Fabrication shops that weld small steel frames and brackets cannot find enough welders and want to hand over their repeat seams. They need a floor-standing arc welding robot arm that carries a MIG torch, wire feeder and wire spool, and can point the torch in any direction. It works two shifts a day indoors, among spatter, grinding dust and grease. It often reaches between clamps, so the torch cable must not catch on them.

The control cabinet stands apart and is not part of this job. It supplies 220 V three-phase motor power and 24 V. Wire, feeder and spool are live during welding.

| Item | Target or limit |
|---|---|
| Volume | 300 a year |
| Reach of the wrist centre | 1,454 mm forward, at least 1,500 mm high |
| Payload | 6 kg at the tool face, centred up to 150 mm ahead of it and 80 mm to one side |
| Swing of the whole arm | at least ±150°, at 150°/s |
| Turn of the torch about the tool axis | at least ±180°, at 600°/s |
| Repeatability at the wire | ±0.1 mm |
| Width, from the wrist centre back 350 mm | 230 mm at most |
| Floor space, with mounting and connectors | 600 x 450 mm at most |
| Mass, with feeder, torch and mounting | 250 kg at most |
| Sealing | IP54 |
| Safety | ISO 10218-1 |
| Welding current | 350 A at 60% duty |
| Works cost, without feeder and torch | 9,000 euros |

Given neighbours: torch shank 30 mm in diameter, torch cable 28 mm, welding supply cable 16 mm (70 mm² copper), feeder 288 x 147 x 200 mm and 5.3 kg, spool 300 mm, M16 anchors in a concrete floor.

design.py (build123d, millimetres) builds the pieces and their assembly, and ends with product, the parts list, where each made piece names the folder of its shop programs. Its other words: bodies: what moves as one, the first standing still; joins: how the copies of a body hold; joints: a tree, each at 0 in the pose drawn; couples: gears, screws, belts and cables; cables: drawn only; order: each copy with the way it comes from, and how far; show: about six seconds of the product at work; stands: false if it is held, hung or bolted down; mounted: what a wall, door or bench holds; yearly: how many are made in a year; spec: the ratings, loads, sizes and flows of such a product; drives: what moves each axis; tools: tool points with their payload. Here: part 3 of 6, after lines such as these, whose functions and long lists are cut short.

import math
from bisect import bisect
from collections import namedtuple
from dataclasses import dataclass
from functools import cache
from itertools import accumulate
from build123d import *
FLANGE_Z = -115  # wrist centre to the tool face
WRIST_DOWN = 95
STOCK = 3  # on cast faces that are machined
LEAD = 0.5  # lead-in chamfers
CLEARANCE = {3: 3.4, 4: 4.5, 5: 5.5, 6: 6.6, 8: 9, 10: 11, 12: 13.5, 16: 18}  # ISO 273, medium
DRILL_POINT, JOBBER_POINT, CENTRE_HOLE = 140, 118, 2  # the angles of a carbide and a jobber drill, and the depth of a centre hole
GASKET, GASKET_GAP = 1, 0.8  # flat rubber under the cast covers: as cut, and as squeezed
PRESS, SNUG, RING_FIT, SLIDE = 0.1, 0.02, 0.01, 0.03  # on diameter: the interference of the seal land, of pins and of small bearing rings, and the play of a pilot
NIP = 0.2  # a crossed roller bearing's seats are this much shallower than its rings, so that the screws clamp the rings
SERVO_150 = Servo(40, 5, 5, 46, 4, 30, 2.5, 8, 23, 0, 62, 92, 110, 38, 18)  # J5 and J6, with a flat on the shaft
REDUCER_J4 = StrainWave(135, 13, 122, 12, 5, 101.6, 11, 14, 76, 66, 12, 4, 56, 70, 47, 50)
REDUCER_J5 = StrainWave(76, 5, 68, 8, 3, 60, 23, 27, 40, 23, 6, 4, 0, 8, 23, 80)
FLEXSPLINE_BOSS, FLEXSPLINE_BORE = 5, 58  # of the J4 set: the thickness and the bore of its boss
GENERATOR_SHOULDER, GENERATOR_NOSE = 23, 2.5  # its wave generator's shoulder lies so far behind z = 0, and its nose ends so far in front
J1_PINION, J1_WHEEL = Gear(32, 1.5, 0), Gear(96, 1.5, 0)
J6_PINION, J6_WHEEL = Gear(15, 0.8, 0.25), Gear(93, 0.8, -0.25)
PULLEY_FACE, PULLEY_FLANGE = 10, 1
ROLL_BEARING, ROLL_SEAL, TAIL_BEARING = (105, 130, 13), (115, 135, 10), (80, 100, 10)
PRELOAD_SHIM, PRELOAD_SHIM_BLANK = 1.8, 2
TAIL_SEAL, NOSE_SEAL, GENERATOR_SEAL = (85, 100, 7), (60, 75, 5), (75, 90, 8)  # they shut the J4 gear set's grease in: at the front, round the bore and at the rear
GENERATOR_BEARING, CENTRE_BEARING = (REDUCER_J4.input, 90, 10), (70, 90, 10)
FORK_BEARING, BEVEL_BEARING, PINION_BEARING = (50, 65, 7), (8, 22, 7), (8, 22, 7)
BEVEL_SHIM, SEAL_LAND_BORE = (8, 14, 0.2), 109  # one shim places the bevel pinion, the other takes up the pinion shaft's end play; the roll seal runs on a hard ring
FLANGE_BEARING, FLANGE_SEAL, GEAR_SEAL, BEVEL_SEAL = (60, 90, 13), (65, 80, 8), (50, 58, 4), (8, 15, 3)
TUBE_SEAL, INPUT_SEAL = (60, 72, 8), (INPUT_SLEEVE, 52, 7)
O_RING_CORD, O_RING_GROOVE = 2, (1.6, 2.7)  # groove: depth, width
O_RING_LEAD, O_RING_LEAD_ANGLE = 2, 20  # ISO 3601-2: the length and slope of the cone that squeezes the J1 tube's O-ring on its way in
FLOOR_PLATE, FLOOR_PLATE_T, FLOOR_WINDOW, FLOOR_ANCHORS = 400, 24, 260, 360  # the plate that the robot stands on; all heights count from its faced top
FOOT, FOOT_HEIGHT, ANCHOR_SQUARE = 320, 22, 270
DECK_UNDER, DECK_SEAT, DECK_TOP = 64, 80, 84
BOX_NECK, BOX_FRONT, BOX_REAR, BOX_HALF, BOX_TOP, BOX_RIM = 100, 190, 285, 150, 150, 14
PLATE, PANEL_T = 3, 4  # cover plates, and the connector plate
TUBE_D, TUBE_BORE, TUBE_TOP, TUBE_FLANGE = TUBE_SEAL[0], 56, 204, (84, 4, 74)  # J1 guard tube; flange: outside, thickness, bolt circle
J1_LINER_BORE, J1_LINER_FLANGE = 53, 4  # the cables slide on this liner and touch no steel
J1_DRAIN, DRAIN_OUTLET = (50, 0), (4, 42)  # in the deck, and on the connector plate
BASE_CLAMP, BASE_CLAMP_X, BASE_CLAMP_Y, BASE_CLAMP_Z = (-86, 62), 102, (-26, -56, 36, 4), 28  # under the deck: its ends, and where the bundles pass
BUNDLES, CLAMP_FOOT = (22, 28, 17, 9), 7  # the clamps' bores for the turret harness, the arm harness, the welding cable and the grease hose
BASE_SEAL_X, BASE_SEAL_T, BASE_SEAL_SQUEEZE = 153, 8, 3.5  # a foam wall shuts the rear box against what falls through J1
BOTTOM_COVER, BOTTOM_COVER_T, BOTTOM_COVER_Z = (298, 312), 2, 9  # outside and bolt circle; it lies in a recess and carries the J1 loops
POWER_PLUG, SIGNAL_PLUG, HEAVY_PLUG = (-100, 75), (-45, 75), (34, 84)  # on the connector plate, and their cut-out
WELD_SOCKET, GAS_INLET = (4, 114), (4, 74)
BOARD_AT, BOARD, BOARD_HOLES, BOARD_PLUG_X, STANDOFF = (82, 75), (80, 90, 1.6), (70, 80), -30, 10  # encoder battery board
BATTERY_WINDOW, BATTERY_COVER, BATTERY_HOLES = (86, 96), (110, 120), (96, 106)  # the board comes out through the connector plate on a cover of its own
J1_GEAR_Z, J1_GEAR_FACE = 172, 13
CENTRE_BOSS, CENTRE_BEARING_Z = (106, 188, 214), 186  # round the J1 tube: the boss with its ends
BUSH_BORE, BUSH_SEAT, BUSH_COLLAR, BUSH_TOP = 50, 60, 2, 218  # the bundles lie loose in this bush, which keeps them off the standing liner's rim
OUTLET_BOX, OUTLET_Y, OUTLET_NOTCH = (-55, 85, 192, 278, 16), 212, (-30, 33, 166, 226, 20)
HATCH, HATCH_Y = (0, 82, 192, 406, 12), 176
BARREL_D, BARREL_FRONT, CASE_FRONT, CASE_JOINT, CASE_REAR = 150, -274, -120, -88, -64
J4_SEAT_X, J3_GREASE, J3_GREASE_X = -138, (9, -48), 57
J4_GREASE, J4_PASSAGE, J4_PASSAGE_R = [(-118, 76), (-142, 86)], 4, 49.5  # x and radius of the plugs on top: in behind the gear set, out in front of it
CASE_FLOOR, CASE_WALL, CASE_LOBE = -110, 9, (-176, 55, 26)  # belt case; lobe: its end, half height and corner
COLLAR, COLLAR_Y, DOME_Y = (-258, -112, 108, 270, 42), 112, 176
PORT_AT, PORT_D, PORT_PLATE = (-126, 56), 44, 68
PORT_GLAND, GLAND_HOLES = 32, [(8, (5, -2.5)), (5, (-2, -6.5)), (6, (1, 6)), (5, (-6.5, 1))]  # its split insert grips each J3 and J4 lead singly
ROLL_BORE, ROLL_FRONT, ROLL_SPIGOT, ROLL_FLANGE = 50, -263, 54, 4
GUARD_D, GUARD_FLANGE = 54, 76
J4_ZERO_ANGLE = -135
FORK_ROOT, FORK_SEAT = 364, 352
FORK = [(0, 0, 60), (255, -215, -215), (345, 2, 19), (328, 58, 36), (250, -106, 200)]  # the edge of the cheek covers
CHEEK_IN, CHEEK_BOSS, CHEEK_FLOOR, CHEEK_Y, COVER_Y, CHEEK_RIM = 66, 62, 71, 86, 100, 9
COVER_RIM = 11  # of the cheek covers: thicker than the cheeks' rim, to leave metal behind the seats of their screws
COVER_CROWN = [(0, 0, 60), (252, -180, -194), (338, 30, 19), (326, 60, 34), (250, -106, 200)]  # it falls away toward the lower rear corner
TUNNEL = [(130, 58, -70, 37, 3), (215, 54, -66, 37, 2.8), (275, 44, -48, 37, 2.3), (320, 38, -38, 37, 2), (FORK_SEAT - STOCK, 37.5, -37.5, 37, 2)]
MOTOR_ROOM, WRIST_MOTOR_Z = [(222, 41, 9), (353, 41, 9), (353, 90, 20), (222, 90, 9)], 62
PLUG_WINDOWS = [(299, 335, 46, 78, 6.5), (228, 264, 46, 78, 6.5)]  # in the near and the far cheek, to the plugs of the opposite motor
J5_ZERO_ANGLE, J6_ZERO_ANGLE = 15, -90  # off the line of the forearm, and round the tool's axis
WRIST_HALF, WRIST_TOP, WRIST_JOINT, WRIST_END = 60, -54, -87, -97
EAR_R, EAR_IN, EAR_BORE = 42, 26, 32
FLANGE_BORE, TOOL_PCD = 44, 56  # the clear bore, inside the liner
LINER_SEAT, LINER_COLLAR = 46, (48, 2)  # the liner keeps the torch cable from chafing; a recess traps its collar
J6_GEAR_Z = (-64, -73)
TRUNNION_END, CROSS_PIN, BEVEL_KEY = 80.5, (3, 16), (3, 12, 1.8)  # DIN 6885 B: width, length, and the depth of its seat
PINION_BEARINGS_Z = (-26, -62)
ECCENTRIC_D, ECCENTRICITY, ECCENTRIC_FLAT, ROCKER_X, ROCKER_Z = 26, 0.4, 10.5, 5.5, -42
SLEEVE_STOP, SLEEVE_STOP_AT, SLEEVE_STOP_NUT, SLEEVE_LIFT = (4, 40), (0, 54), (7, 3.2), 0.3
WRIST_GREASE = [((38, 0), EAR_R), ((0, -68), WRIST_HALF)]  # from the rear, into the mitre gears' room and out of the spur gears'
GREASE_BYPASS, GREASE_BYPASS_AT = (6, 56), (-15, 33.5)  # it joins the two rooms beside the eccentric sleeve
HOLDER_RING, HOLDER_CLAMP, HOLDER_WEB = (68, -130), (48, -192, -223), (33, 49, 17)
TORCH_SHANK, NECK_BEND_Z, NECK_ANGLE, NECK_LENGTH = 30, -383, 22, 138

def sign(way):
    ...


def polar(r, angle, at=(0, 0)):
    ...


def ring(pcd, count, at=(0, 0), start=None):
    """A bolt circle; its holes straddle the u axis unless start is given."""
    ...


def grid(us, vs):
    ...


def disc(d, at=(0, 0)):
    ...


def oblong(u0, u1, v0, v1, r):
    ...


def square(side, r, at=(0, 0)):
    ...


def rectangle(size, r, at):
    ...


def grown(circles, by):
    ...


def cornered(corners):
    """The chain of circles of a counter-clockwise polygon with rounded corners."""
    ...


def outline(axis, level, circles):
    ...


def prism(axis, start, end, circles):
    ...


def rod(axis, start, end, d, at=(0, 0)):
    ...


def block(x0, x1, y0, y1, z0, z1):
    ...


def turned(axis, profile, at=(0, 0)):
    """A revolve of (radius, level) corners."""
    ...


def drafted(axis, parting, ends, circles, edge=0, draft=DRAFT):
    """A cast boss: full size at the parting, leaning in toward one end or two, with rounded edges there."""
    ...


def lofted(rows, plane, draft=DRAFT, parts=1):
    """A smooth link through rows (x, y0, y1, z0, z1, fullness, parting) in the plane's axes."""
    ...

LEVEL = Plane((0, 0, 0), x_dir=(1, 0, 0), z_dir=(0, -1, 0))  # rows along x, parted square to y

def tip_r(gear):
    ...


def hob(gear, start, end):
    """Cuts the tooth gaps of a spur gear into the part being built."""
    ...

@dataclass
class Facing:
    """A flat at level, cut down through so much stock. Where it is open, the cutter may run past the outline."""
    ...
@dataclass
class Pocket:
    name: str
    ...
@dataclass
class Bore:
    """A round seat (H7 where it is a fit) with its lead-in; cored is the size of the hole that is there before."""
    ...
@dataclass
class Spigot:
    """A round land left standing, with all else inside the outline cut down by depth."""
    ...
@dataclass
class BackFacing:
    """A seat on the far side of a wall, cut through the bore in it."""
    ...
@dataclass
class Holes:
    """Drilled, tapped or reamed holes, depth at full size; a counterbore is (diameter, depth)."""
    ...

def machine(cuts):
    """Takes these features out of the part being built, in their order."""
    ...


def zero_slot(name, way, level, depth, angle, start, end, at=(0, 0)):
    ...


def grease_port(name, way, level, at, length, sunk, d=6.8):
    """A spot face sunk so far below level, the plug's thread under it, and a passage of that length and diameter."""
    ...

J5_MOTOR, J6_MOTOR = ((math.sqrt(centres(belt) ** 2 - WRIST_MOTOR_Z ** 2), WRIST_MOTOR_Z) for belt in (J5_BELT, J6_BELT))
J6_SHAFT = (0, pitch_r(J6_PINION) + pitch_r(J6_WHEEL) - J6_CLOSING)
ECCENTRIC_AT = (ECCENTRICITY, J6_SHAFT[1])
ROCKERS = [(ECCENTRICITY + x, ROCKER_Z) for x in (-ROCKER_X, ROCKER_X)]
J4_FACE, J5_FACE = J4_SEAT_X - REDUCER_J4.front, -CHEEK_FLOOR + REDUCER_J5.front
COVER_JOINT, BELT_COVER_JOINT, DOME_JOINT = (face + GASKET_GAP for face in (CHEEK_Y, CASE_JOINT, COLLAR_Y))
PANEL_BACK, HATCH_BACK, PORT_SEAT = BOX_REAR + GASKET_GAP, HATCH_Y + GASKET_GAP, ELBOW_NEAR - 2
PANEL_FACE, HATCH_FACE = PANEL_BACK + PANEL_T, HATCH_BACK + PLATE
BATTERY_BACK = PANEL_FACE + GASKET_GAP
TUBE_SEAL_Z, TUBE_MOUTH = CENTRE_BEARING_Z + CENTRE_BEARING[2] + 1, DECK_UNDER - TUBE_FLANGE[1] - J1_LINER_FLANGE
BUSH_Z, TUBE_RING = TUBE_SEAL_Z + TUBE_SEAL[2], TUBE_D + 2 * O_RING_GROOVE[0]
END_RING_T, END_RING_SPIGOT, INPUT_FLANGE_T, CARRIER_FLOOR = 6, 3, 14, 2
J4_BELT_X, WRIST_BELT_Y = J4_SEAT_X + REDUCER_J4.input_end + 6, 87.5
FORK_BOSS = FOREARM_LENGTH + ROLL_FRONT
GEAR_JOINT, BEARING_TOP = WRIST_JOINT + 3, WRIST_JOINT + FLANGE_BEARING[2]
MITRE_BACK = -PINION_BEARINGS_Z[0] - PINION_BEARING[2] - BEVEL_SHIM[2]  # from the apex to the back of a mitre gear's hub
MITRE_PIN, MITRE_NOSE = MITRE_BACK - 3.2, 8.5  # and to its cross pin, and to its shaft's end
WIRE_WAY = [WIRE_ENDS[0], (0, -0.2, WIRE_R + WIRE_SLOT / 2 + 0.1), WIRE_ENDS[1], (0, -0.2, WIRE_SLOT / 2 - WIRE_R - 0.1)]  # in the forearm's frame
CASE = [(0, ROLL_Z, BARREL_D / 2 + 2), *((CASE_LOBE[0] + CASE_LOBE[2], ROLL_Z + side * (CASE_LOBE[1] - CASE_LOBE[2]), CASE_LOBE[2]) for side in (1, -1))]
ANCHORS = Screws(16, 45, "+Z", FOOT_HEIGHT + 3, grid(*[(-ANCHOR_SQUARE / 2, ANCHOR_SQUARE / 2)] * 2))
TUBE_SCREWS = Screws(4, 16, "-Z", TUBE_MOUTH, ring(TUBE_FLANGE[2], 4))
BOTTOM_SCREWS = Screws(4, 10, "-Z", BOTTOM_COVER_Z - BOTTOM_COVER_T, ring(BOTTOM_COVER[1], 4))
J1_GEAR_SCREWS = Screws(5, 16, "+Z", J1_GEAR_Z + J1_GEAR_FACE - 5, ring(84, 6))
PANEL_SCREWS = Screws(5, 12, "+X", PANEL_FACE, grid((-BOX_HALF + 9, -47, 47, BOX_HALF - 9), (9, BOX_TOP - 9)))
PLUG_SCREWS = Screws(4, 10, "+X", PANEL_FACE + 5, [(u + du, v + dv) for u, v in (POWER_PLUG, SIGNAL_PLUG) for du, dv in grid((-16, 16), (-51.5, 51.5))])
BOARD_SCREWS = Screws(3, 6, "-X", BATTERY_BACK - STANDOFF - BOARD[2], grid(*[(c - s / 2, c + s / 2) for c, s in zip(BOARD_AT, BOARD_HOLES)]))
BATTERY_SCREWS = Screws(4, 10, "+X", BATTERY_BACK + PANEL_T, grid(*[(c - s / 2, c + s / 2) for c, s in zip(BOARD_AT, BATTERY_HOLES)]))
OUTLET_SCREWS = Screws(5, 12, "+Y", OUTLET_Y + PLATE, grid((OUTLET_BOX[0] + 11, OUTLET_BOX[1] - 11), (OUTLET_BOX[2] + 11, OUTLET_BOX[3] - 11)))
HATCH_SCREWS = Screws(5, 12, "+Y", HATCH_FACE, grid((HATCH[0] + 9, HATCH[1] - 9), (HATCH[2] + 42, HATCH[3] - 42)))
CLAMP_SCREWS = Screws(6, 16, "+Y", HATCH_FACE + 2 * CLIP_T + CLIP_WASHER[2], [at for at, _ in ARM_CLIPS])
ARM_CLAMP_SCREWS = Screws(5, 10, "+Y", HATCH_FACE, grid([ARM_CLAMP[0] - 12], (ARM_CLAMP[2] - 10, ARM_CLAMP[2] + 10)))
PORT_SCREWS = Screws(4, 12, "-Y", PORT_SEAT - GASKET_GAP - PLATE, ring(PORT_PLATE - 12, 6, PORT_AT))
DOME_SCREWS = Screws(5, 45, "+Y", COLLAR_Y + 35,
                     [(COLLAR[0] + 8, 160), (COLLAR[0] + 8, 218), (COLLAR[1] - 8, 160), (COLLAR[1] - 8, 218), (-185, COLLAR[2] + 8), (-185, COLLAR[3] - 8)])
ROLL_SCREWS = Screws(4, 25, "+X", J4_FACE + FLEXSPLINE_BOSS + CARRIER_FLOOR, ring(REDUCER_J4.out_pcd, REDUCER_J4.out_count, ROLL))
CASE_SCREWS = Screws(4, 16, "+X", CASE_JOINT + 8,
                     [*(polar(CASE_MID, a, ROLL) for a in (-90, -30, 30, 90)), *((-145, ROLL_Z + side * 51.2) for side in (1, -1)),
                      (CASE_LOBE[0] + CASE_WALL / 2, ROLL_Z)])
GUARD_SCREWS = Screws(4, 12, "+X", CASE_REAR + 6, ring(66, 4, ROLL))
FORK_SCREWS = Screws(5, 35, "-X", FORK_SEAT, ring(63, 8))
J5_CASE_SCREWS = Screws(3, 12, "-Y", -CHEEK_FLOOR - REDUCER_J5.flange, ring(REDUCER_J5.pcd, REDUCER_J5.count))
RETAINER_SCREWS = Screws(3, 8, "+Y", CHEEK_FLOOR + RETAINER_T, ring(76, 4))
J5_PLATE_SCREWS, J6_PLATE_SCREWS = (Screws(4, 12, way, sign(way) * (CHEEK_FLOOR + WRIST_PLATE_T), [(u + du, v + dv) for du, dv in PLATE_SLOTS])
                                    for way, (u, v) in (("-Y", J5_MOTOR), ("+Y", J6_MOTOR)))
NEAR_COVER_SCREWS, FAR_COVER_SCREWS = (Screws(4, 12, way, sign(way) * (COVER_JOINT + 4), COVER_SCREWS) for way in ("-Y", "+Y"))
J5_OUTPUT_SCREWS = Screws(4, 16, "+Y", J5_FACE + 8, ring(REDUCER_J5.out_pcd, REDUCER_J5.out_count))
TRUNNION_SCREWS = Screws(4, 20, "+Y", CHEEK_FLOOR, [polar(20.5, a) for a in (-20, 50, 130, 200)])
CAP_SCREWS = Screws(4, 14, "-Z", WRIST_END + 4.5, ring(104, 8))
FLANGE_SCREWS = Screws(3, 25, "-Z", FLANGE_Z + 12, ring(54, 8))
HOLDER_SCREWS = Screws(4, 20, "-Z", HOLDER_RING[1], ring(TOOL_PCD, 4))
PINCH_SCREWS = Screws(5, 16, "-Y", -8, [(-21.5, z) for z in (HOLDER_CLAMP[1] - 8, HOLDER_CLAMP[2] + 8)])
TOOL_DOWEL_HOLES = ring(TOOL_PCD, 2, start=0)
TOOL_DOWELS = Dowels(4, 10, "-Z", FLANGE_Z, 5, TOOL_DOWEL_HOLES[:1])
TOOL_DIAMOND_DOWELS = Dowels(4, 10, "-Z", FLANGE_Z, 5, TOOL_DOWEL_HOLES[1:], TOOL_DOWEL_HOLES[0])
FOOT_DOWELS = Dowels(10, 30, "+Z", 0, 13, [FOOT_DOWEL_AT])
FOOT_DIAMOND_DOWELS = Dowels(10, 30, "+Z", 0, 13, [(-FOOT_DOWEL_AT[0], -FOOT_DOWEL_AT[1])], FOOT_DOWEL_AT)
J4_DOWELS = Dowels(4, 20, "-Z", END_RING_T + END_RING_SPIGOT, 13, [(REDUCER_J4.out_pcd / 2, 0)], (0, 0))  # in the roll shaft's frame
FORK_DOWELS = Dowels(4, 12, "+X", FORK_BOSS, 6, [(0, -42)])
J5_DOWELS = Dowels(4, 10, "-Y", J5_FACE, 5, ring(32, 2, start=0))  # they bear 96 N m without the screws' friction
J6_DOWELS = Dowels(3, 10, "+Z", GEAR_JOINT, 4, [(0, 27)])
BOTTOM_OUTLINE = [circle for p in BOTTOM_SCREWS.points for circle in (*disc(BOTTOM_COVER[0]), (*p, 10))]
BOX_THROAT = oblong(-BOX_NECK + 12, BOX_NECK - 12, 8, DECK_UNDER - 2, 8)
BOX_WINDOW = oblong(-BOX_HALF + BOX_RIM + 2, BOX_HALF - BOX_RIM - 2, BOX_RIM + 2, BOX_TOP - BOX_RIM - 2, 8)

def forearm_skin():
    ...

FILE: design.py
@cache
def forearm_rooms():
    """The tunnel of the torch cable, and the motor room in the hump."""
    with BuildPart() as tunnel:
        add(lofted([(x, low, high, -half, half, (n, n), 0) for x, half, low, high, n in TUNNEL], LEVEL, draft=0))
        add(rod("X", FORK_SEAT - 10, FORK_BOSS + 10, ROLL_BORE - 6))
    with BuildPart() as hump:
        add(prism("Y", -CHEEK_BOSS, CHEEK_BOSS, cornered(MOTOR_ROOM)))
        add([drafted("Y", side * (CHEEK_BOSS - 2), side * (CHEEK_Y + 25), square(SERVO_150.frame - 4, 6, at)) for side, at in ((-1, J5_MOTOR), (1, J6_MOTOR))])
    return tunnel.part, hump.part

def cheek_cuts(way, motor, plate_screws, cover_screws):
    s, (u, v) = sign(way), motor
    return [
        Facing("Joint of the cover", way, s * CHEEK_Y, grown(FORK, 3)),
        Pocket("Belt pocket", way, s * CHEEK_Y, CHEEK_Y - CHEEK_FLOOR, grown(FORK, -CHEEK_RIM)),
        Pocket("Window for the motor", way, s * CHEEK_FLOOR, CHEEK_FLOOR - CHEEK_BOSS + 1, oblong(u - 22.5, u + 22.5, v - 20.5, v + 20.5, 4.5)),
        Pocket("Window to the plugs", way, s * CHEEK_FLOOR, CHEEK_FLOOR - CHEEK_BOSS + 1, oblong(*PLUG_WINDOWS[s > 0])),
        plate_screws.tapped("Motor plate", s * CHEEK_FLOOR, through=CHEEK_FLOOR - CHEEK_BOSS),
        cover_screws.tapped("Cover", s * CHEEK_Y),
    ]


FOREARM_CUTS = [
    *cheek_cuts("-Y", J5_MOTOR, J5_PLATE_SCREWS, NEAR_COVER_SCREWS),
    Bore("Pilot of the J5 reducer", "-Y", -CHEEK_FLOOR, CHEEK_FLOOR - CHEEK_BOSS + 2, REDUCER_J5.body),
    J5_CASE_SCREWS.tapped("J5 reducer", -CHEEK_FLOOR, through=CHEEK_FLOOR - CHEEK_BOSS),
    *cheek_cuts("+Y", J6_MOTOR, J6_PLATE_SCREWS, FAR_COVER_SCREWS),
    Bore("Seat of the fork bearing", "+Y", CHEEK_FLOOR, FORK_BEARING[2], FORK_BEARING[1]),
    Bore("Shoulder of the fork bearing", "+Y", CHEEK_FLOOR - FORK_BEARING[2], 4, FORK_BEARING[1] - 5, fit=False),
    Holes("Ways to the eccentric's set screws", "+Y", CHEEK_FLOOR, [polar(x, WRIST_DOWN - 90, polar(-z, WRIST_DOWN - 180)) for x, z in ROCKERS], 5,
          CHEEK_FLOOR - CHEEK_BOSS, through=True),
    zero_slot("J5", "+Y", CHEEK_Y, CHEEK_Y - CHEEK_BOSS, 180 + J5_ZERO_ANGLE, FORK[0][2] - 2, FORK[0][2] + 12),
    RETAINER_SCREWS.tapped("Bearing retainer", CHEEK_FLOOR, through=CHEEK_FLOOR - CHEEK_BOSS),
    Facing("Face for the roll shaft", "+X", FORK_BOSS, disc(ROLL_SEAL[0] + 10)),
    Spigot("Root face and seat of the seal land", "+X", FORK_BOSS, FORK_BOSS - FORK_ROOT, SEAL_LAND_BORE, oblong(-95, 95, -82, 108, 3)),
    Bore("Seat of the roll shaft's spigot", "+X", FORK_BOSS, 4, ROLL_SPIGOT, cored=ROLL_BORE - 8),
    Bore("Way of the torch cable", "+X", FORK_BOSS - 4, FORK_BOSS - FORK_SEAT, ROLL_BORE, cored=ROLL_BORE - 8, fit=False),
    BackFacing("Seat of the forearm screws", "+X", FORK_SEAT, 73, ROLL_BORE),
    Holes("Forearm screws", "+X", FORK_BOSS, FORK_SCREWS.points, CLEARANCE[FORK_SCREWS.m], FORK_BOSS - FORK_SEAT, through=True),
    Pocket("Way of the wrist leads", "+X", FORK_BOSS, FORK_BOSS - MOTOR_ROOM[1][0] + 10, WIRE_WAY),
    FORK_DOWELS.seats("Dowel"),
    zero_slot("J4", "+X", FORK_ROOT, 8, J4_ZERO_ANGLE, BARREL_D / 2 - 7, BARREL_D / 2 + 8),
]


def make_forearm():
    with BuildPart() as forearm:
        add(forearm_skin())
        add(forearm_rooms(), mode=Mode.SUBTRACT)
        machine(FOREARM_CUTS)
    return forearm.part


def cover_loft(side, levels):
    """Through (y, inset, share): the share of the way from the cover's edge to its crown."""
    between = lambda t: [tuple(a + (b - a) * t for a, b in zip(p, q)) for p, q in zip(FORK, COVER_CROWN)]
    return Solid.make_loft([outline("Y", side * y, grown(between(t), -inset)) for y, inset, t in levels])


def cheek_cover_skin(side):
    return cover_loft(side, [(CHEEK_Y - STOCK, -0.2, 0), (CHEEK_Y + 3, 0.4, 0), (COVER_Y - 6, 1.9, 0.12), (COVER_Y - 2.4, 5.5, 0.5), (COVER_Y, 11, 1)])


def cheek_cover_room(side):
    return cover_loft(side, [(CHEEK_Y - STOCK - 1, COVER_RIM - 0.3, 0), (CHEEK_Y + 3.5, COVER_RIM + 0.4, 0.1), (COVER_Y - 4.5, COVER_RIM + 3, 0.9)])


def cheek_cover_cuts(side):
    screws = NEAR_COVER_SCREWS if side < 0 else FAR_COVER_SCREWS
    return [Facing("Joint face", "+Y" if side < 0 else "-Y", side * COVER_JOINT, grown(FORK, 3), STOCK + GASKET_GAP),
            *screws.scallops("Seat of a cover screw", side * COVER_Y, FORK), screws.clear("Cover screws", side * COVER_JOINT)]


def make_near_cheek_cover():
    with BuildPart() as cover:
        add(cheek_cover_skin(-1))
        add(cheek_cover_room(-1), mode=Mode.SUBTRACT)
        machine(cheek_cover_cuts(-1))
    return cover.part


def make_far_cheek_cover():
    with BuildPart() as cover:
        add(make_near_cheek_cover().mirror(Plane.XZ))
    return cover.part


# ================================================================ wrist body: aluminium
WRIST_BLOCK = square(2 * WRIST_HALF, 22)


@cache
def wrist_skin():
    with BuildPart() as skin:
        add(prism("Y", -70, 70, [(0, 0, EAR_R), (-EAR_R + 3, -110, 8), (EAR_R - 3, -110, 8)]))
        add(drafted("Z", -130, 50, square(2 * WRIST_HALF + 9.4, 5), draft=1.05), mode=Mode.INTERSECT)
        add(drafted("Z", 50, -130, oblong(-70, 70, -EAR_IN - 0.5, EAR_IN + 0.5, 8), draft=1.3), mode=Mode.SUBTRACT)
        fillet([e for f in faces() if abs(f.normal_at().Y) > 0.9 for e in f.edges()], 6)
        add(block(-70, 70, -70, 70, -140, WRIST_JOINT - STOCK), mode=Mode.SUBTRACT)
        add(drafted("Z", WRIST_JOINT - STOCK, WRIST_TOP, WRIST_BLOCK, edge=7))
    return skin.part


def wrist_room():
    return drafted("Z", WRIST_JOINT - STOCK - 1, J6_GEAR_Z[0] - 1, disc(72), edge=4)


WRIST_CUTS = [
    Facing("Joint of the cap", "-Z", WRIST_JOINT + NIP, grown(WRIST_BLOCK, 3), STOCK + NIP),
    Bore("Seat of the flange bearing", "-Z", WRIST_JOINT + NIP, FLANGE_BEARING[2] - NIP, FLANGE_BEARING[1], cored=64),
    Bore("Room for the hollow gear", "-Z", WRIST_JOINT + FLANGE_BEARING[2], 12, 80, fit=False),
    Bore("Seat of the gear seal", "-Z", J6_GEAR_Z[0] + 2, GEAR_SEAL[2], GEAR_SEAL[1]),
    Bore("Way of the hollow gear", "-Z", J6_GEAR_Z[0] + 2 + GEAR_SEAL[2], 6, GEAR_SEAL[0] + 1, fit=False),
    Bore("Seat of the eccentric sleeve", "-Z", WRIST_JOINT + NIP, PINION_BEARINGS_Z[0] + PINION_BEARING[2] + SLEEVE_LIFT - WRIST_JOINT - NIP, ECCENTRIC_D, ECCENTRIC_AT),
    Bore("Way of the mitre gear", "-Z", PINION_BEARINGS_Z[0] + PINION_BEARING[2], 13, ECCENTRIC_D - 1.4, J6_SHAFT, fit=False),
    Holes("Grease bypass", "-Z", J6_GEAR_Z[0] + 2, [GREASE_BYPASS_AT], *GREASE_BYPASS, tip=JOBBER_POINT),
    CAP_SCREWS.tapped("Cap", WRIST_JOINT + NIP),
    Facing("Far ear", "+Y", WRIST_HALF, oblong(-64, 64, -92, 46, 3), stock=4),
    Bore("Seat of the trunnion, and room for the J5 output screws", "+Y", WRIST_HALF, WRIST_HALF - J5_OUTPUT_SCREWS.level, EAR_BORE),
    TRUNNION_SCREWS.tapped("Trunnion", WRIST_HALF),
    Holes("Set screws of the eccentric sleeve", "+Y", WRIST_HALF, ROCKERS, 4, 7, "tap", True),
    zero_slot("J5", "+Y", WRIST_HALF, 2, J5_ZERO_ANGLE - 90, FORK[0][2] - 2, FORK[0][2] + 14),
    Facing("Near ear", "-Y", -WRIST_HALF, oblong(-64, 64, -92, 46, 3), stock=4),
    Bore("Room for the J5 reducer", "-Y", -WRIST_HALF, WRIST_HALF + J5_FACE - 3, REDUCER_J5.body + 3, fit=False),
    Bore("Seat of the J5 output", "-Y", J5_FACE - 3, 3, REDUCER_J5.output),
    Holes("J5 output screws", "-Y", J5_FACE, J5_OUTPUT_SCREWS.points, CLEARANCE[J5_OUTPUT_SCREWS.m], 8, through=True),
    J5_DOWELS.seats("J5 dowels"),
    *(cut for at, face in WRIST_GREASE for cut in grease_port("J6 grease", "+X", face, at, face - (10 if face == EAR_R else 35), 3)),
]


def make_wrist_body():
    with BuildPart() as wrist:
        add(wrist_skin())
        add(wrist_room(), mode=Mode.SUBTRACT)
        machine(WRIST_CUTS)
    return wrist.part


# ================================================================ turned pieces
# Each is a half section (radius, z) round its own z axis; chamfered() breaks the corners that are marked with a third number.
def chamfered(profile):
    corners = []
    for before, (r, z, *size), after in zip(profile[-1:] + profile, profile, profile[1:] + profile[:1]):
        steps = [Vector(p[0] - r, p[1] - z).normalized() * size[0] for p in (before, after)] if size else [Vector()]
        corners += [(round(r + step.X, 3), round(z + step.Y, 3)) for step in steps]
    return corners


def sleeve(bore, d, length, edge=0.3):
    return chamfered([(bore / 2, 0, edge), (d / 2, 0, edge), (d / 2, length, edge), (bore / 2, length, edge)])


def centred(end):
    """An end face with its 60 degree centre hole."""
    return [(CENTRE_HOLE * math.tan(math.radians(30)), end), (0, end - CENTRE_HOLE)]


def turn(profile):
    """Revolves a half section into the part being built."""
    add(turned("Z", profile))


TUBE_LENGTH, TUBE_R = TUBE_TOP - DECK_UNDER, (TUBE_D - SLIDE) / 2
TUBE_COLLAR_R = TUBE_RING / 2 - 0.1  # the collar pushes the O-ring past the base's lead-in, and keeps it there
J1_TUBE = chamfered([(TUBE_BORE / 2, -TUBE_FLANGE[1], 1.5), (TUBE_FLANGE[0] / 2, -TUBE_FLANGE[1], LEAD), (TUBE_FLANGE[0] / 2, 0, LEAD), (TUBE_COLLAR_R, 0),
                     (TUBE_COLLAR_R, O_RING_LEAD, 0.2), (TUBE_R, O_RING_LEAD), (TUBE_R, TUBE_LENGTH, 1), (TUBE_BORE / 2, TUBE_LENGTH, 0.3)])
J1_TUBE_CUTS = [Holes("Screws", "-Z", -TUBE_FLANGE[1], TUBE_SCREWS.points, CLEARANCE[TUBE_SCREWS.m], TUBE_FLANGE[1], through=True)]


def make_j1_guard_tube():
    with BuildPart() as tube:
        turn(J1_TUBE)
        machine(J1_TUBE_CUTS)
    return tube.part


def flare(r, z, way, radius):
    """From an end face at z into a bore that runs along way: three cones that follow a quarter round."""
    return [(round(u, 2), round(z + way * v, 2)) for u, v in (polar(radius, angle, (r + radius, radius)) for angle in (270, 240, 210, 180))]


J1_LINER_R, J1_LINER_LENGTH = TUBE_BORE / 2 - 0.05, TUBE_TOP - TUBE_MOUTH  # z runs up from its mouth
J1_LINER = chamfered([*flare(J1_LINER_BORE / 2, 0, 1, J1_LINER_FLANGE)[::-1], (TUBE_FLANGE[0] / 2, 0, 1), (TUBE_FLANGE[0] / 2, J1_LINER_FLANGE), (J1_LINER_R, J1_LINER_FLANGE),
                      (J1_LINER_R, J1_LINER_LENGTH, 0.3), (J1_LINER_BORE / 2, J1_LINER_LENGTH, LEAD)])
J1_LINER_CUTS = [Holes("Screws", "-Z", 0, TUBE_SCREWS.points, CLEARANCE[TUBE_SCREWS.m], J1_LINER_FLANGE, through=True)]


def make_j1_liner():
    with BuildPart() as liner:
        turn(J1_LINER)
        machine(J1_LINER_CUTS)
    return liner.part


BUSH_R, BUSH_COLLAR_R, BUSH_LENGTH = (BUSH_SEAT + PRESS) / 2, TUBE_SEAL[1] / 2 - 0.1, BUSH_TOP - BUSH_Z
TUBE_BUSH = chamfered([*flare(BUSH_BORE / 2, 0, 1, 3)[::-1], (BUSH_COLLAR_R, 0, 0.3), (BUSH_COLLAR_R, BUSH_COLLAR), (BUSH_R, BUSH_COLLAR), (BUSH_R, BUSH_LENGTH, LEAD),
                       *flare(BUSH_BORE / 2, BUSH_LENGTH, -1, 4)])


def make_tube_bush():  # the tube seal traps its collar
    with BuildPart() as bush:
        turn(TUBE_BUSH)
    return bush.part


J1_PINION_FACE, J1_PINION_LENGTH, J1_KEYWAY = J1_GEAR_FACE + 2, 31, (6, 13.8)  # DIN 6885 keyway: width, and reach from the axis
J1_PINION_BLANK = chamfered([(11, 0, LEAD), (tip_r(J1_PINION), 0, LEAD), (tip_r(J1_PINION), J1_PINION_FACE, LEAD), (20, J1_PINION_FACE), (20, J1_PINION_LENGTH, LEAD),
                             (11, J1_PINION_LENGTH, LEAD)])
J1_PINION_CUTS = [Holes("Set screw over the key", "+X", 20, [(0, 24)], 6, 7, "tap", True)]


def make_j1_pinion():
    with BuildPart() as pinion:
        turn(J1_PINION_BLANK)
        hob(J1_PINION, 0, J1_PINION_FACE)
        add(block(0, J1_KEYWAY[1], -J1_KEYWAY[0] / 2, J1_KEYWAY[0] / 2, 0, J1_PINION_LENGTH), mode=Mode.SUBTRACT)
        machine(J1_PINION_CUTS)
    return pinion.part


J1_SLEEVE, J1_HUB_Z = (96, 68), CENTRE_BEARING_Z - J1_GEAR_Z  # the reducer's input sleeve and its spigot; the shoulder for the gear's upper bearing
J1_HUB_TOP, J1_HUB_BORE, J1_HUB_R, J1_RECESS = J1_HUB_Z + CENTRE_BEARING[2], TUBE_D + 2, CENTRE_BEARING[0] / 2 + 1.7, 4.5
J1_WHEEL_BLANK = chamfered([(J1_SLEEVE[1] / 2, 0, LEAD), (tip_r(J1_WHEEL), 0, LEAD), (tip_r(J1_WHEEL), J1_GEAR_FACE, LEAD), (J1_HUB_R, J1_GEAR_FACE), (J1_HUB_R, J1_HUB_Z),
                            (CENTRE_BEARING[0] / 2 + RING_FIT, J1_HUB_Z), (CENTRE_BEARING[0] / 2 + RING_FIT, J1_HUB_TOP, LEAD), (J1_HUB_BORE / 2, J1_HUB_TOP, LEAD),
                            (J1_HUB_BORE / 2, J1_RECESS), (J1_SLEEVE[1] / 2, J1_RECESS)])
J1_WHEEL_CUTS = [Holes("Screws", "+Z", J1_GEAR_FACE, J1_GEAR_SCREWS.points, CLEARANCE[J1_GEAR_SCREWS.m], J1_GEAR_FACE, through=True, counterbore=(9, J1_GEAR_SCREWS.m))]


def make_j1_centre_gear():
    with BuildPart() as gear:
        turn(J1_WHEEL_BLANK)
        hob(J1_WHEEL, 0, J1_GEAR_FACE)
        machine(J1_WHEEL_CUTS)
    return gear.part


ROLL_LENGTH, ROLL_TAIL = J4_FACE - ROLL_FRONT, END_RING_T + END_RING_SPIGOT  # z runs forward from the flexspline's face
ROLL_HEAD, ROLL_JOURNAL_R = 21, ROLL_BEARING[0] / 2 + RING_FIT  # the front bearing is pressed against the head's flange; the tail bearing slides on its journal
GUARD_ROOM, GUARD_RING, GUARD_END = GUARD_D + 0.4, GUARD_D + 2 * O_RING_GROOVE[0], ROLL_TAIL + 5  # the guard tube ends in the shaft, sealed by an O-ring
ROLL_SHAFT = chamfered([(GUARD_RING / 2, ROLL_TAIL, 0.3), (TAIL_BEARING[0] / 2, ROLL_TAIL, LEAD), (TAIL_BEARING[0] / 2, 25), (30, 25), (30, ROLL_LENGTH - ROLL_HEAD),
                        (ROLL_JOURNAL_R, ROLL_LENGTH - ROLL_HEAD, LEAD), (ROLL_JOURNAL_R, ROLL_LENGTH - ROLL_FLANGE), (55.5, ROLL_LENGTH - ROLL_FLANGE),
                        (55.5, ROLL_LENGTH, 1.2), ((ROLL_SPIGOT - SLIDE) / 2, ROLL_LENGTH), ((ROLL_SPIGOT - SLIDE) / 2, ROLL_LENGTH + 3, LEAD),
                        (ROLL_BORE / 2, ROLL_LENGTH + 3, LEAD), (ROLL_BORE / 2, GUARD_END, LEAD), (GUARD_ROOM / 2, GUARD_END), (GUARD_ROOM / 2, ROLL_TAIL + O_RING_GROOVE[1]),
                        (GUARD_RING / 2, ROLL_TAIL + O_RING_GROOVE[1])])
ROLL_CIRCLE = ring(REDUCER_J4.out_pcd, REDUCER_J4.out_count)
ROLL_SHAFT_CUTS = [
    Holes("Screws of the flexspline", "-Z", ROLL_TAIL, ROLL_CIRCLE, ROLL_SCREWS.m, ROLL_SCREWS.length - ROLL_SCREWS.under(J4_FACE) - ROLL_TAIL + 1.4, "tap"),
    J4_DOWELS.seats("Dowel of the flexspline"),
    Pocket("Way of the wrist leads", "+Z", ROLL_LENGTH, ROLL_HEAD + 0.5, [(-u, -v, r) for u, v, r in WIRE_WAY]),
    Holes("Forearm screws", "+Z", ROLL_LENGTH, FORK_SCREWS.points, FORK_SCREWS.m, 12, "tap"),
    Holes("Dowel of the forearm", "+Z", ROLL_LENGTH, [(u, -v) for u, v in FORK_DOWELS.points], FORK_DOWELS.d, FORK_DOWELS.reach + 1, "ream"),
]


def make_roll_shaft():
    with BuildPart() as shaft:
        turn(ROLL_SHAFT)
        machine(ROLL_SHAFT_CUTS)
    return shaft.part


SHIM_SEAT = END_RING_T - PRELOAD_SHIM
END_RING = chamfered([(GUARD_ROOM / 2, 0, LEAD), (REDUCER_J4.output / 2, 0), (REDUCER_J4.output / 2, -2, LEAD), (TAIL_SEAL[0] / 2, -2, LEAD), (TAIL_SEAL[0] / 2, SHIM_SEAT),
                      ((TAIL_BEARING[0] - SLIDE) / 2, SHIM_SEAT), ((TAIL_BEARING[0] - SLIDE) / 2, ROLL_TAIL, LEAD), (GUARD_ROOM / 2, ROLL_TAIL, 0.3)])
END_RING_CUTS = [Holes("Screws", "+Z", ROLL_TAIL, ROLL_CIRCLE, CLEARANCE[ROLL_SCREWS.m], ROLL_TAIL, through=True),
                 Holes("Dowel", "+Z", ROLL_TAIL, J4_DOWELS.points, J4_DOWELS.d, ROLL_TAIL, "ream", True)]


def make_roll_shaft_end_ring():  # it draws the two roll bearings together and centres the flexspline
    with BuildPart() as end_ring:
        turn(END_RING)
        machine(END_RING_CUTS)
    return end_ring.part


# The carrier lies under the flexspline's screws and holds the seal that runs on the wave generator's nose. It is drawn in the frame of the J4 gear set.
CARRIER_FACE, CARRIER_END, CARRIER_R = REDUCER_J4.front - FLEXSPLINE_BOSS, GENERATOR_NOSE - NOSE_SEAL[2], 41
SEAL_CARRIER = chamfered([(NOSE_SEAL[1] / 2, CARRIER_END, LEAD), (CARRIER_R, CARRIER_END, LEAD), (CARRIER_R, CARRIER_FACE, 1), ((FLEXSPLINE_BORE - SLIDE) / 2, CARRIER_FACE),
                          ((FLEXSPLINE_BORE - SLIDE) / 2, CARRIER_FACE + 3, LEAD), (GUARD_ROOM / 2, CARRIER_FACE + 3, 0.3), (GUARD_ROOM / 2, CARRIER_FACE - CARRIER_FLOOR, LEAD),
                          (NOSE_SEAL[1] / 2 - 0.7, CARRIER_FACE - CARRIER_FLOOR), (NOSE_SEAL[1] / 2 - 0.7, GENERATOR_NOSE), (NOSE_SEAL[1] / 2, GENERATOR_NOSE)])
SEAL_CARRIER_CUTS = [Holes("Screws", "+Z", CARRIER_FACE, ROLL_CIRCLE, CLEARANCE[ROLL_SCREWS.m], CARRIER_FLOOR, through=True)]


def make_j4_seal_carrier():
    with BuildPart() as carrier:
        turn(SEAL_CARRIER)
        machine(SEAL_CARRIER_CUTS)
    return carrier.part


# The input housing lies in the frame of the J4 gear set. A rib and a spacer part its two bearings, and the pulley closes them against the wave generator's shoulder.
GENERATOR_BEARINGS_Z = (-GENERATOR_SHOULDER - GENERATOR_BEARING[2], 2 - REDUCER_J4.input_end)
INPUT_FACE, INPUT_REAR = -REDUCER_J4.flange, GENERATOR_BEARINGS_Z[1]
INPUT_SEAT_R, INPUT_PILOT_R = GENERATOR_BEARING[1] / 2 - SNUG, (REDUCER_J4.od - SLIDE) / 2
INPUT_HOUSING = chamfered([(INPUT_SEAT_R, INPUT_REAR, LEAD), (51, INPUT_REAR, 1), (51, INPUT_FACE - INPUT_FLANGE_T), (INPUT_PILOT_R, INPUT_FACE - INPUT_FLANGE_T, LEAD),
                           (INPUT_PILOT_R, INPUT_FACE, LEAD), (53, INPUT_FACE, 0.3), (53, INPUT_FACE - 1), (INPUT_SEAT_R, INPUT_FACE - 1, LEAD),
                           (INPUT_SEAT_R, GENERATOR_BEARINGS_Z[0]), (43, GENERATOR_BEARINGS_Z[0]), (43, INPUT_REAR + GENERATOR_BEARING[2]),
                           (INPUT_SEAT_R, INPUT_REAR + GENERATOR_BEARING[2])])
J4_PASSAGE_Z = J4_SEAT_X - J4_GREASE[0][0]
INPUT_HOUSING_CUTS = [
    Holes("Screws", "+Z", INPUT_FACE, ring(REDUCER_J4.pcd, REDUCER_J4.count), CLEARANCE[REDUCER_J4.m], INPUT_FLANGE_T, through=True),
    Holes("Grease passage from the inlet", "-Y", -INPUT_PILOT_R, [(0, J4_PASSAGE_Z)], J4_PASSAGE, INPUT_PILOT_R - J4_PASSAGE_R),
    Holes("Grease passage to the gear set", "+Z", INPUT_FACE - 1, [(0, -J4_PASSAGE_R)], J4_PASSAGE + 1, INPUT_FACE - J4_PASSAGE_Z + 1.5, tip=JOBBER_POINT),
]


def make_j4_input_housing():
    with BuildPart() as housing:
        turn(INPUT_HOUSING)
        machine(INPUT_HOUSING_CUTS)
    return housing.part


GUARD_LENGTH = CASE_REAR - J4_FACE + GUARD_END - 0.5
J4_GUARD = chamfered([(ROLL_BORE / 2, -GUARD_LENGTH, 0.3), (GUARD_D / 2 - 0.05, -GUARD_LENGTH, 0.8), (GUARD_D / 2 - 0.05, 0), (GUARD_FLANGE / 2, 0),
                      (GUARD_FLANGE / 2, 6, 1), (ROLL_BORE / 2, 6, 2)])
J4_GUARD_CUTS = [Holes("Screws", "+Z", 6, ring(66, 4), CLEARANCE[GUARD_SCREWS.m], 6, through=True)]


def make_j4_guard_tube():
    with BuildPart() as tube:
        turn(J4_GUARD)
        machine(J4_GUARD_CUTS)
    return tube.part


SEAL_LAND = sleeve(SEAL_LAND_BORE - PRESS, ROLL_SEAL[0], FORK_BOSS - FORK_ROOT, LEAD)


def make_roll_seal_land():
    with BuildPart() as land:
        turn(SEAL_LAND)
    return land.part


# z runs outward from the far ear's face.
TRUNNION_LENGTH, TRUNNION_JOURNAL, BEVEL_SEAT = TRUNNION_END - WRIST_HALF, CHEEK_FLOOR - WRIST_HALF, J6_SHAFT[1] + MITRE_BACK + BEVEL_SHIM[2] - WRIST_HALF
TRUNNION_R, BEVEL_SEAT_R = (FORK_BEARING[0] + SNUG) / 2, (BEVEL_BEARING[1] - RING_FIT) / 2
TRUNNION_RIB = (BEVEL_SEAT + BEVEL_BEARING[2], TRUNNION_LENGTH - BEVEL_BEARING[2])  # between the bearings; it holds the seal that keeps the grease from the belt
BEVEL_SEAL_Z = TRUNNION_RIB[1] - 1
TRUNNION = chamfered([(BEVEL_SEAT_R, -4, LEAD), ((EAR_BORE - SLIDE) / 2, -4, LEAD), ((EAR_BORE - SLIDE) / 2, 0), (TRUNNION_R, 0, LEAD),
                      (TRUNNION_R, TRUNNION_JOURNAL, LEAD), (15, TRUNNION_JOURNAL), (15, TRUNNION_LENGTH, LEAD),
                      (BEVEL_SEAT_R, TRUNNION_LENGTH, 0.3), (BEVEL_SEAT_R, TRUNNION_RIB[1]), (6.75, TRUNNION_RIB[1]), (6.75, BEVEL_SEAL_Z), (BEVEL_SEAL[1] / 2, BEVEL_SEAL_Z),
                      (BEVEL_SEAL[1] / 2, TRUNNION_RIB[0], 0.3), (BEVEL_SEAT_R, TRUNNION_RIB[0])])
TRUNNION_CUTS = [Holes("Screws", "+Z", TRUNNION_JOURNAL, [(u, -v) for u, v in TRUNNION_SCREWS.points], CLEARANCE[TRUNNION_SCREWS.m], TRUNNION_JOURNAL, through=True)]


def make_trunnion():
    with BuildPart() as trunnion:
        turn(TRUNNION)
        machine(TRUNNION_CUTS)
    return trunnion.part


BEVEL_START, PULLEY_END, SHAFT_R = J6_SHAFT[1] + MITRE_NOSE, WRIST_BELT_Y + PULLEY_FACE / 2 + PULLEY_FLANGE, BEVEL_BEARING[0] / 2  # z is y of the wrist
BEVEL_SHAFT = chamfered([(0, BEVEL_START), (SHAFT_R, BEVEL_START, LEAD), (SHAFT_R, PULLEY_END, LEAD), *centred(PULLEY_END)])
SHAFT_FLAT, KEY_SEAT = 3.5, SHAFT_R - BEVEL_KEY[2]
BEVEL_SHAFT_CUTS = [Pocket("Keyway", "+X", SHAFT_R, BEVEL_KEY[2], [(0, z, BEVEL_KEY[0] / 2) for z in (TRUNNION_END, PULLEY_END + 1)]),
                    Holes("Cross pin", "+X", SHAFT_R, [(0, J6_SHAFT[1] + MITRE_PIN)], CROSS_PIN[0] - SNUG, 2 * SHAFT_R, "ream", True)]


def make_bevel_shaft():
    with BuildPart() as shaft:
        turn(BEVEL_SHAFT)
        machine(BEVEL_SHAFT_CUTS)
    return shaft.part


PINION_Z = (J6_GEAR_Z[1] - 0.3, PINION_BEARINGS_Z[1])  # z is that of the wrist
PINION_SHAFT = chamfered([(0, PINION_Z[0]), (tip_r(J6_PINION), PINION_Z[0], 0.3), (tip_r(J6_PINION), PINION_Z[1] - 1), (5.1, PINION_Z[1] - 1), (5.1, PINION_Z[1]),
                          (SHAFT_R, PINION_Z[1]), (SHAFT_R, -MITRE_NOSE, LEAD), *centred(-MITRE_NOSE)])
PINION_SHAFT_CUTS = [Holes("Cross pin", "+X", SHAFT_R, [(0, -MITRE_PIN)], CROSS_PIN[0] - SNUG, 2 * SHAFT_R, "ream", True)]


def make_j6_pinion_shaft():
    with BuildPart() as shaft:
        turn(PINION_SHAFT)
        hob(J6_PINION, PINION_Z[0], PINION_Z[1] - 1)
        machine(PINION_SHAFT_CUTS)
    return shaft.part


SPACER_Z = PINION_BEARINGS_Z[1] + PINION_BEARING[2]
INNER_SPACER = sleeve(8.2, 11, PINION_BEARINGS_Z[0] - SPACER_Z)


def make_inner_spacer():
    with BuildPart() as spacer:
        turn(INNER_SPACER)
    return spacer.part


ECCENTRIC_LENGTH, ECCENTRIC_BORE = PINION_BEARINGS_Z[0] + PINION_BEARING[2] - PINION_BEARINGS_Z[1], 18  # z runs up from the lower bearing's face
ECCENTRIC_SLEEVE = sleeve(ECCENTRIC_BORE, ECCENTRIC_D - SNUG, ECCENTRIC_LENGTH, LEAD)
ECCENTRIC_CUTS = [
    *(Bore("Seat of a bearing", way, level, PINION_BEARING[2], PINION_BEARING[1] - RING_FIT, (-ECCENTRICITY, 0), cored=ECCENTRIC_BORE - 1)
      for way, level in (("+Z", ECCENTRIC_LENGTH), ("-Z", 0))),
    Pocket("Flat for the set screws", "+Y", ECCENTRIC_D / 2, ECCENTRIC_D / 2 - ECCENTRIC_FLAT, [(x, ROCKER_Z - PINION_BEARINGS_Z[1], 3.5) for x in (-10, 10)]),
]


def make_eccentric_sleeve():
    with BuildPart() as part:
        turn(ECCENTRIC_SLEEVE)
        machine(ECCENTRIC_CUTS)
    return part.part


HOLLOW_GEAR = chamfered([(LINER_SEAT / 2, GEAR_JOINT + NIP, 0.2), (FLANGE_BEARING[0] / 2, GEAR_JOINT + NIP, LEAD), (FLANGE_BEARING[0] / 2, BEARING_TOP), (33, BEARING_TOP),
                         (33, J6_GEAR_Z[1]), (tip_r(J6_WHEEL), J6_GEAR_Z[1], 0.3), (tip_r(J6_WHEEL), J6_GEAR_Z[0], 0.3),
                         (GEAR_SEAL[0] / 2, J6_GEAR_Z[0]), (GEAR_SEAL[0] / 2, WRIST_TOP + 1, 1), (LINER_SEAT / 2, WRIST_TOP + 1, 0.3)])
HOLLOW_GEAR_CUTS = [FLANGE_SCREWS.tapped("Tool flange", GEAR_JOINT + NIP), J6_DOWELS.holes("Dowel")]


def make_j6_hollow_gear():
    with BuildPart() as gear:
        turn(HOLLOW_GEAR)
        hob(J6_WHEEL, J6_GEAR_Z[1], J6_GEAR_Z[0])
        machine(HOLLOW_GEAR_CUTS)
    return gear.part


TOOL_FLANGE = chamfered([(LINER_SEAT / 2, FLANGE_Z, 0.3), (FLANGE_SEAL[0] / 2, FLANGE_Z, 1), (FLANGE_SEAL[0] / 2, WRIST_JOINT), (FLANGE_BEARING[0] / 2, WRIST_JOINT),
                         (FLANGE_BEARING[0] / 2, GEAR_JOINT, LEAD),
                         (LINER_COLLAR[0] / 2, GEAR_JOINT, 0.2), (LINER_COLLAR[0] / 2, GEAR_JOINT - LINER_COLLAR[1]),
                         (LINER_SEAT / 2, GEAR_JOINT - LINER_COLLAR[1], 0.3)])

TOOL_FLANGE_CUTS = [
    FLANGE_SCREWS.clear("Screws into the hollow gear", GEAR_JOINT, top=FLANGE_Z),
    Holes("Tool threads", "-Z", FLANGE_Z, HOLDER_SCREWS.points, HOLDER_SCREWS.m, 8, "tap"),
    TOOL_DOWELS.seats("Round tool dowel"),
    TOOL_DIAMOND_DOWELS.seats("Diamond tool dowel"),
    zero_slot("J6", "-Z", FLANGE_Z, 8, J6_ZERO_ANGLE, FLANGE_SEAL[0] / 2 - 4, FLANGE_SEAL[0] / 2 + 8),
    J6_DOWELS.seats("Dowel of the hollow gear"),
]


def make_tool_flange():
    with BuildPart() as flange:
        turn(TOOL_FLANGE)
        machine(TOOL_FLANGE_CUTS)
    return flange.part


LINER_R, LINER_COLLAR_R, LINER_ENDS = LINER_SEAT / 2 - 0.05, LINER_COLLAR[0] / 2 - 0.1, (FLANGE_Z + 0.5, WRIST_TOP + 3)
J6_LINER = chamfered([(FLANGE_BORE / 2, LINER_ENDS[0], 0.4), (LINER_R, LINER_ENDS[0], 0.3), (LINER_R, GEAR_JOINT - LINER_COLLAR[1]),
                      (LINER_COLLAR_R, GEAR_JOINT - LINER_COLLAR[1]), (LINER_COLLAR_R, GEAR_JOINT), (LINER_R, GEAR_JOINT),
                      (LINER_R, LINER_ENDS[1], 0.3), (FLANGE_BORE / 2, LINER_ENDS[1], 0.4)])


def make_j6_liner():
    with BuildPart() as liner:
        turn(J6_LINER)
    return liner.part


# ================================================================ milled pieces
CAP_OUTLINE = grown(WRIST_BLOCK, -0.1)
CAP_CUTS = [
    Bore("Seat of the flange seal", "-Z", WRIST_END, FLANGE_SEAL[2], FLANGE_SEAL[1]),
    Bore("Way of the flange", "-Z", WRIST_END + FLANGE_SEAL[2], 3, 77, fit=False),
    CAP_SCREWS.clear("Screws", WRIST_JOINT, top=WRIST_END),
    Holes("Stop screw of the eccentric sleeve", "+Z", WRIST_JOINT, [SLEEVE_STOP_AT], SLEEVE_STOP[0], WRIST_JOINT - WRIST_END, "tap", True),
    zero_slot("J6", "-Z", WRIST_END, 3, J6_ZERO_ANGLE, FLANGE_SEAL[1] / 2 + 3, WRIST_HALF - 3),
]


def make_wrist_cap():
    with BuildPart() as cap:
        add(prism("Z", WRIST_END, WRIST_JOINT, CAP_OUTLINE))
        machine(CAP_CUTS)
    return cap.part


HOLDER_TOP = [(0, 0, HOLDER_RING[0] / 2), (HOLDER_WEB[1] - 5, -HOLDER_WEB[2] + 5, 5), (HOLDER_WEB[1] - 5, HOLDER_WEB[2] - 5, 5)]
HOLDER_FOOT = [(-22, -9, 6), *disc(HOLDER_CLAMP[0]), *HOLDER_TOP[1:], *disc(HOLDER_CLAMP[0]), (-22, 9, 6)]
HOLDER_WINDOW = oblong(-60, HOLDER_WEB[0], HOLDER_CLAMP[1], HOLDER_RING[1], 8.5)
HOLDER_BEVELS = [[(HOLDER_WEB[1] - 14, FLANGE_Z), (HOLDER_WEB[1], FLANGE_Z - 14)], [(HOLDER_WEB[1], HOLDER_CLAMP[2] + 20), (HOLDER_WEB[1] - 20, HOLDER_CLAMP[2])]]
HOLDER_SLIT, HOLDER_STEP = 2, HOLDER_RING[1] - 9
HOLDER_CUTS = [
    Bore("Way of the torch cable", "+Z", FLANGE_Z, FLANGE_Z - HOLDER_RING[1] + 1, FLANGE_BORE, fit=False),
    Holes("Screws", "+Z", FLANGE_Z, HOLDER_SCREWS.points, CLEARANCE[HOLDER_SCREWS.m], FLANGE_Z - HOLDER_RING[1], through=True),
    Holes("Dowels", "+Z", FLANGE_Z, TOOL_DOWEL_HOLES, TOOL_DOWELS.d, TOOL_DOWELS.reach + 1, "ream"),
    Bore("Seat of the torch", "-Z", HOLDER_CLAMP[2], HOLDER_CLAMP[1] - HOLDER_CLAMP[2] + 1, TORCH_SHANK),
    PINCH_SCREWS.clear("Pinch screws", 0, top=-20),
    Holes("Threads of the pinch screws", "-Y", 0, PINCH_SCREWS.points, PINCH_SCREWS.m, 19, "tap", True),
]


def make_torch_holder():
    with BuildPart() as holder:
        add(prism("Z", HOLDER_STEP, FLANGE_Z, HOLDER_TOP))
        add(prism("Z", HOLDER_CLAMP[2], HOLDER_STEP, HOLDER_FOOT))
        add(prism("Y", -40, 40, HOLDER_WINDOW), mode=Mode.SUBTRACT)
        for a, b in HOLDER_BEVELS:
            with BuildSketch(Plane.XZ):
                Polygon(a, b, (HOLDER_WEB[1], a[1] if a[1] == FLANGE_Z else b[1]), align=None)
            extrude(amount=40, both=True, mode=Mode.SUBTRACT)
        add(block(-40, 0, -HOLDER_SLIT / 2, HOLDER_SLIT / 2, HOLDER_CLAMP[2], HOLDER_CLAMP[1] + 1), mode=Mode.SUBTRACT)
        machine(HOLDER_CUTS)
    return holder.part


# ================================================================ laser-cut and bent pieces
def slot(at, along, d):
    return [(at[0] - along / 2, at[1], d / 2), (at[0] + along / 2, at[1], d / 2)]


def plate(axis, start, end, circles, holes):
    """Adds a flat blank to the part being built."""
    add(prism(axis, start, end, circles))
    add([prism(axis, start, end, hole) for hole in holes], mode=Mode.SUBTRACT)


def screw_holes(*sets):
    return [disc(CLEARANCE[screws.m], p) for screws in sets for p in screws.points]


FLOOR_SKIM, ANCHOR_HOLES = 1, grid(*[(-FLOOR_ANCHORS / 2, FLOOR_ANCHORS / 2)] * 2)
FLOOR_PLATE_CUTS = [
    Facing("Seat of the robot", "+Z", 0, oblong(-FLOOR_PLATE / 2 - 12, FLOOR_PLATE / 2 + 12, -FOOT / 2 - 3, FOOT / 2 + 3, 11), FLOOR_SKIM, open=False),
    FOOT_DOWELS.seats("Round dowel"),
    FOOT_DIAMOND_DOWELS.seats("Diamond dowel"),
    ANCHORS.tapped("Robot", 0, through=FLOOR_PLATE_T),
    Holes("Floor anchors", "+Z", FLOOR_SKIM, ANCHOR_HOLES, CLEARANCE[16], FLOOR_PLATE_T + FLOOR_SKIM, through=True),
]


def floor_plate_blank():
    with BuildPart() as blank:
        plate("Z", -FLOOR_PLATE_T, FLOOR_SKIM, square(FLOOR_PLATE, 15), [disc(FLOOR_WINDOW)])
    return blank.part


def make_floor_plate():
    with BuildPart() as part:
        add(floor_plate_blank())
        machine(FLOOR_PLATE_CUTS)
    return part.part


def make_bottom_cover():  # with drain holes
    with BuildPart() as cover:
        plate("Z", BOTTOM_SCREWS.level, BOTTOM_COVER_Z, BOTTOM_OUTLINE, [*screw_holes(BOTTOM_SCREWS), *(disc(6, p) for p in ring(24, 4))])
    return cover.part


PANEL = oblong(-BOX_HALF + 1, BOX_HALF - 1, 1, BOX_TOP - 1, 5)
PANEL_CUTS = [PLUG_SCREWS.tapped("Connectors", PANEL_FACE, through=PANEL_T), BATTERY_SCREWS.tapped("Battery cover", PANEL_FACE, through=PANEL_T)]


def make_connector_plate():
    windows = [*(rectangle(HEAVY_PLUG, 2, at) for at in (POWER_PLUG, SIGNAL_PLUG)), rectangle(BATTERY_WINDOW, 4, BOARD_AT)]
    with BuildPart() as panel:
        plate("X", PANEL_BACK, PANEL_FACE, PANEL, [*screw_holes(PANEL_SCREWS), *windows, disc(24, WELD_SOCKET), disc(14, GAS_INLET), disc(14, DRAIN_OUTLET)])
        machine(PANEL_CUTS)
    return panel.part


BATTERY_OUTLINE = rectangle(BATTERY_COVER, 6, BOARD_AT)
BATTERY_CUTS = [Holes("Standoffs", "+X", BATTERY_SCREWS.level, BOARD_SCREWS.points, BOARD_SCREWS.m, PANEL_T, "tap", True)]


def make_battery_cover():
    with BuildPart() as cover:
        plate("X", BATTERY_BACK, BATTERY_SCREWS.level, BATTERY_OUTLINE, screw_holes(BATTERY_SCREWS))
        machine(BATTERY_CUTS)
    return cover.part


def make_outlet_cover():
    with BuildPart() as cover:
        plate("Y", OUTLET_Y, OUTLET_Y + PLATE, oblong(*OUTLET_BOX), screw_holes(OUTLET_SCREWS))
    return cover.part


def make_arm_hatch():
    with BuildPart() as hatch:
        plate("Y", HATCH_BACK, HATCH_FACE, oblong(*HATCH), screw_holes(HATCH_SCREWS, CLAMP_SCREWS, ARM_CLAMP_SCREWS))
    return hatch.part


def make_cable_plate():
    with BuildPart() as cover:
        plate("Y", PORT_SCREWS.level, PORT_SCREWS.level + PLATE, disc(PORT_PLATE, PORT_AT), [*screw_holes(PORT_SCREWS), disc(PORT_GLAND + 0.4, PORT_AT)])
    return cover.part


def make_cheek_gasket():
    with BuildPart() as gasket:
        plate("Y", 0, GASKET, FORK, [grown(FORK, -CHEEK_RIM), *screw_holes(FAR_COVER_SCREWS)])
    return gasket.part


def make_belt_cover_gasket():
    with BuildPart() as gasket:
        plate("X", CASE_JOINT, CASE_JOINT + GASKET, CASE, [grown(CASE, -CASE_WALL), *screw_holes(CASE_SCREWS)])
    return gasket.part


def make_dome_gasket():
    with BuildPart() as gasket:
        plate("Y", COLLAR_Y, COLLAR_Y + GASKET, oblong(*COLLAR), [grown(oblong(*COLLAR), -14), *screw_holes(DOME_SCREWS)])
    return gasket.part


def make_connector_plate_gasket():
    with BuildPart() as gasket:
        plate("X", BOX_REAR, BOX_REAR + GASKET, PANEL, [BOX_WINDOW, *screw_holes(PANEL_SCREWS)])
    return gasket.part


def make_battery_cover_gasket():
    with BuildPart() as gasket:
        plate("X", PANEL_FACE, PANEL_FACE + GASKET, BATTERY_OUTLINE, [rectangle(BATTERY_WINDOW, 4, BOARD_AT), *screw_holes(BATTERY_SCREWS)])
    return gasket.part


def make_base_cable_seal():  # a knife slit to each hole lets the bundles in
    with BuildPart() as seal:
        plate("X", BASE_SEAL_X, BASE_SEAL_X + BASE_SEAL_T, grown(BOX_THROAT, BASE_SEAL_SQUEEZE), [disc(d - 1, (y, BASE_CLAMP_Z)) for y, d in zip(BASE_CLAMP_Y, BUNDLES)])
    return seal.part
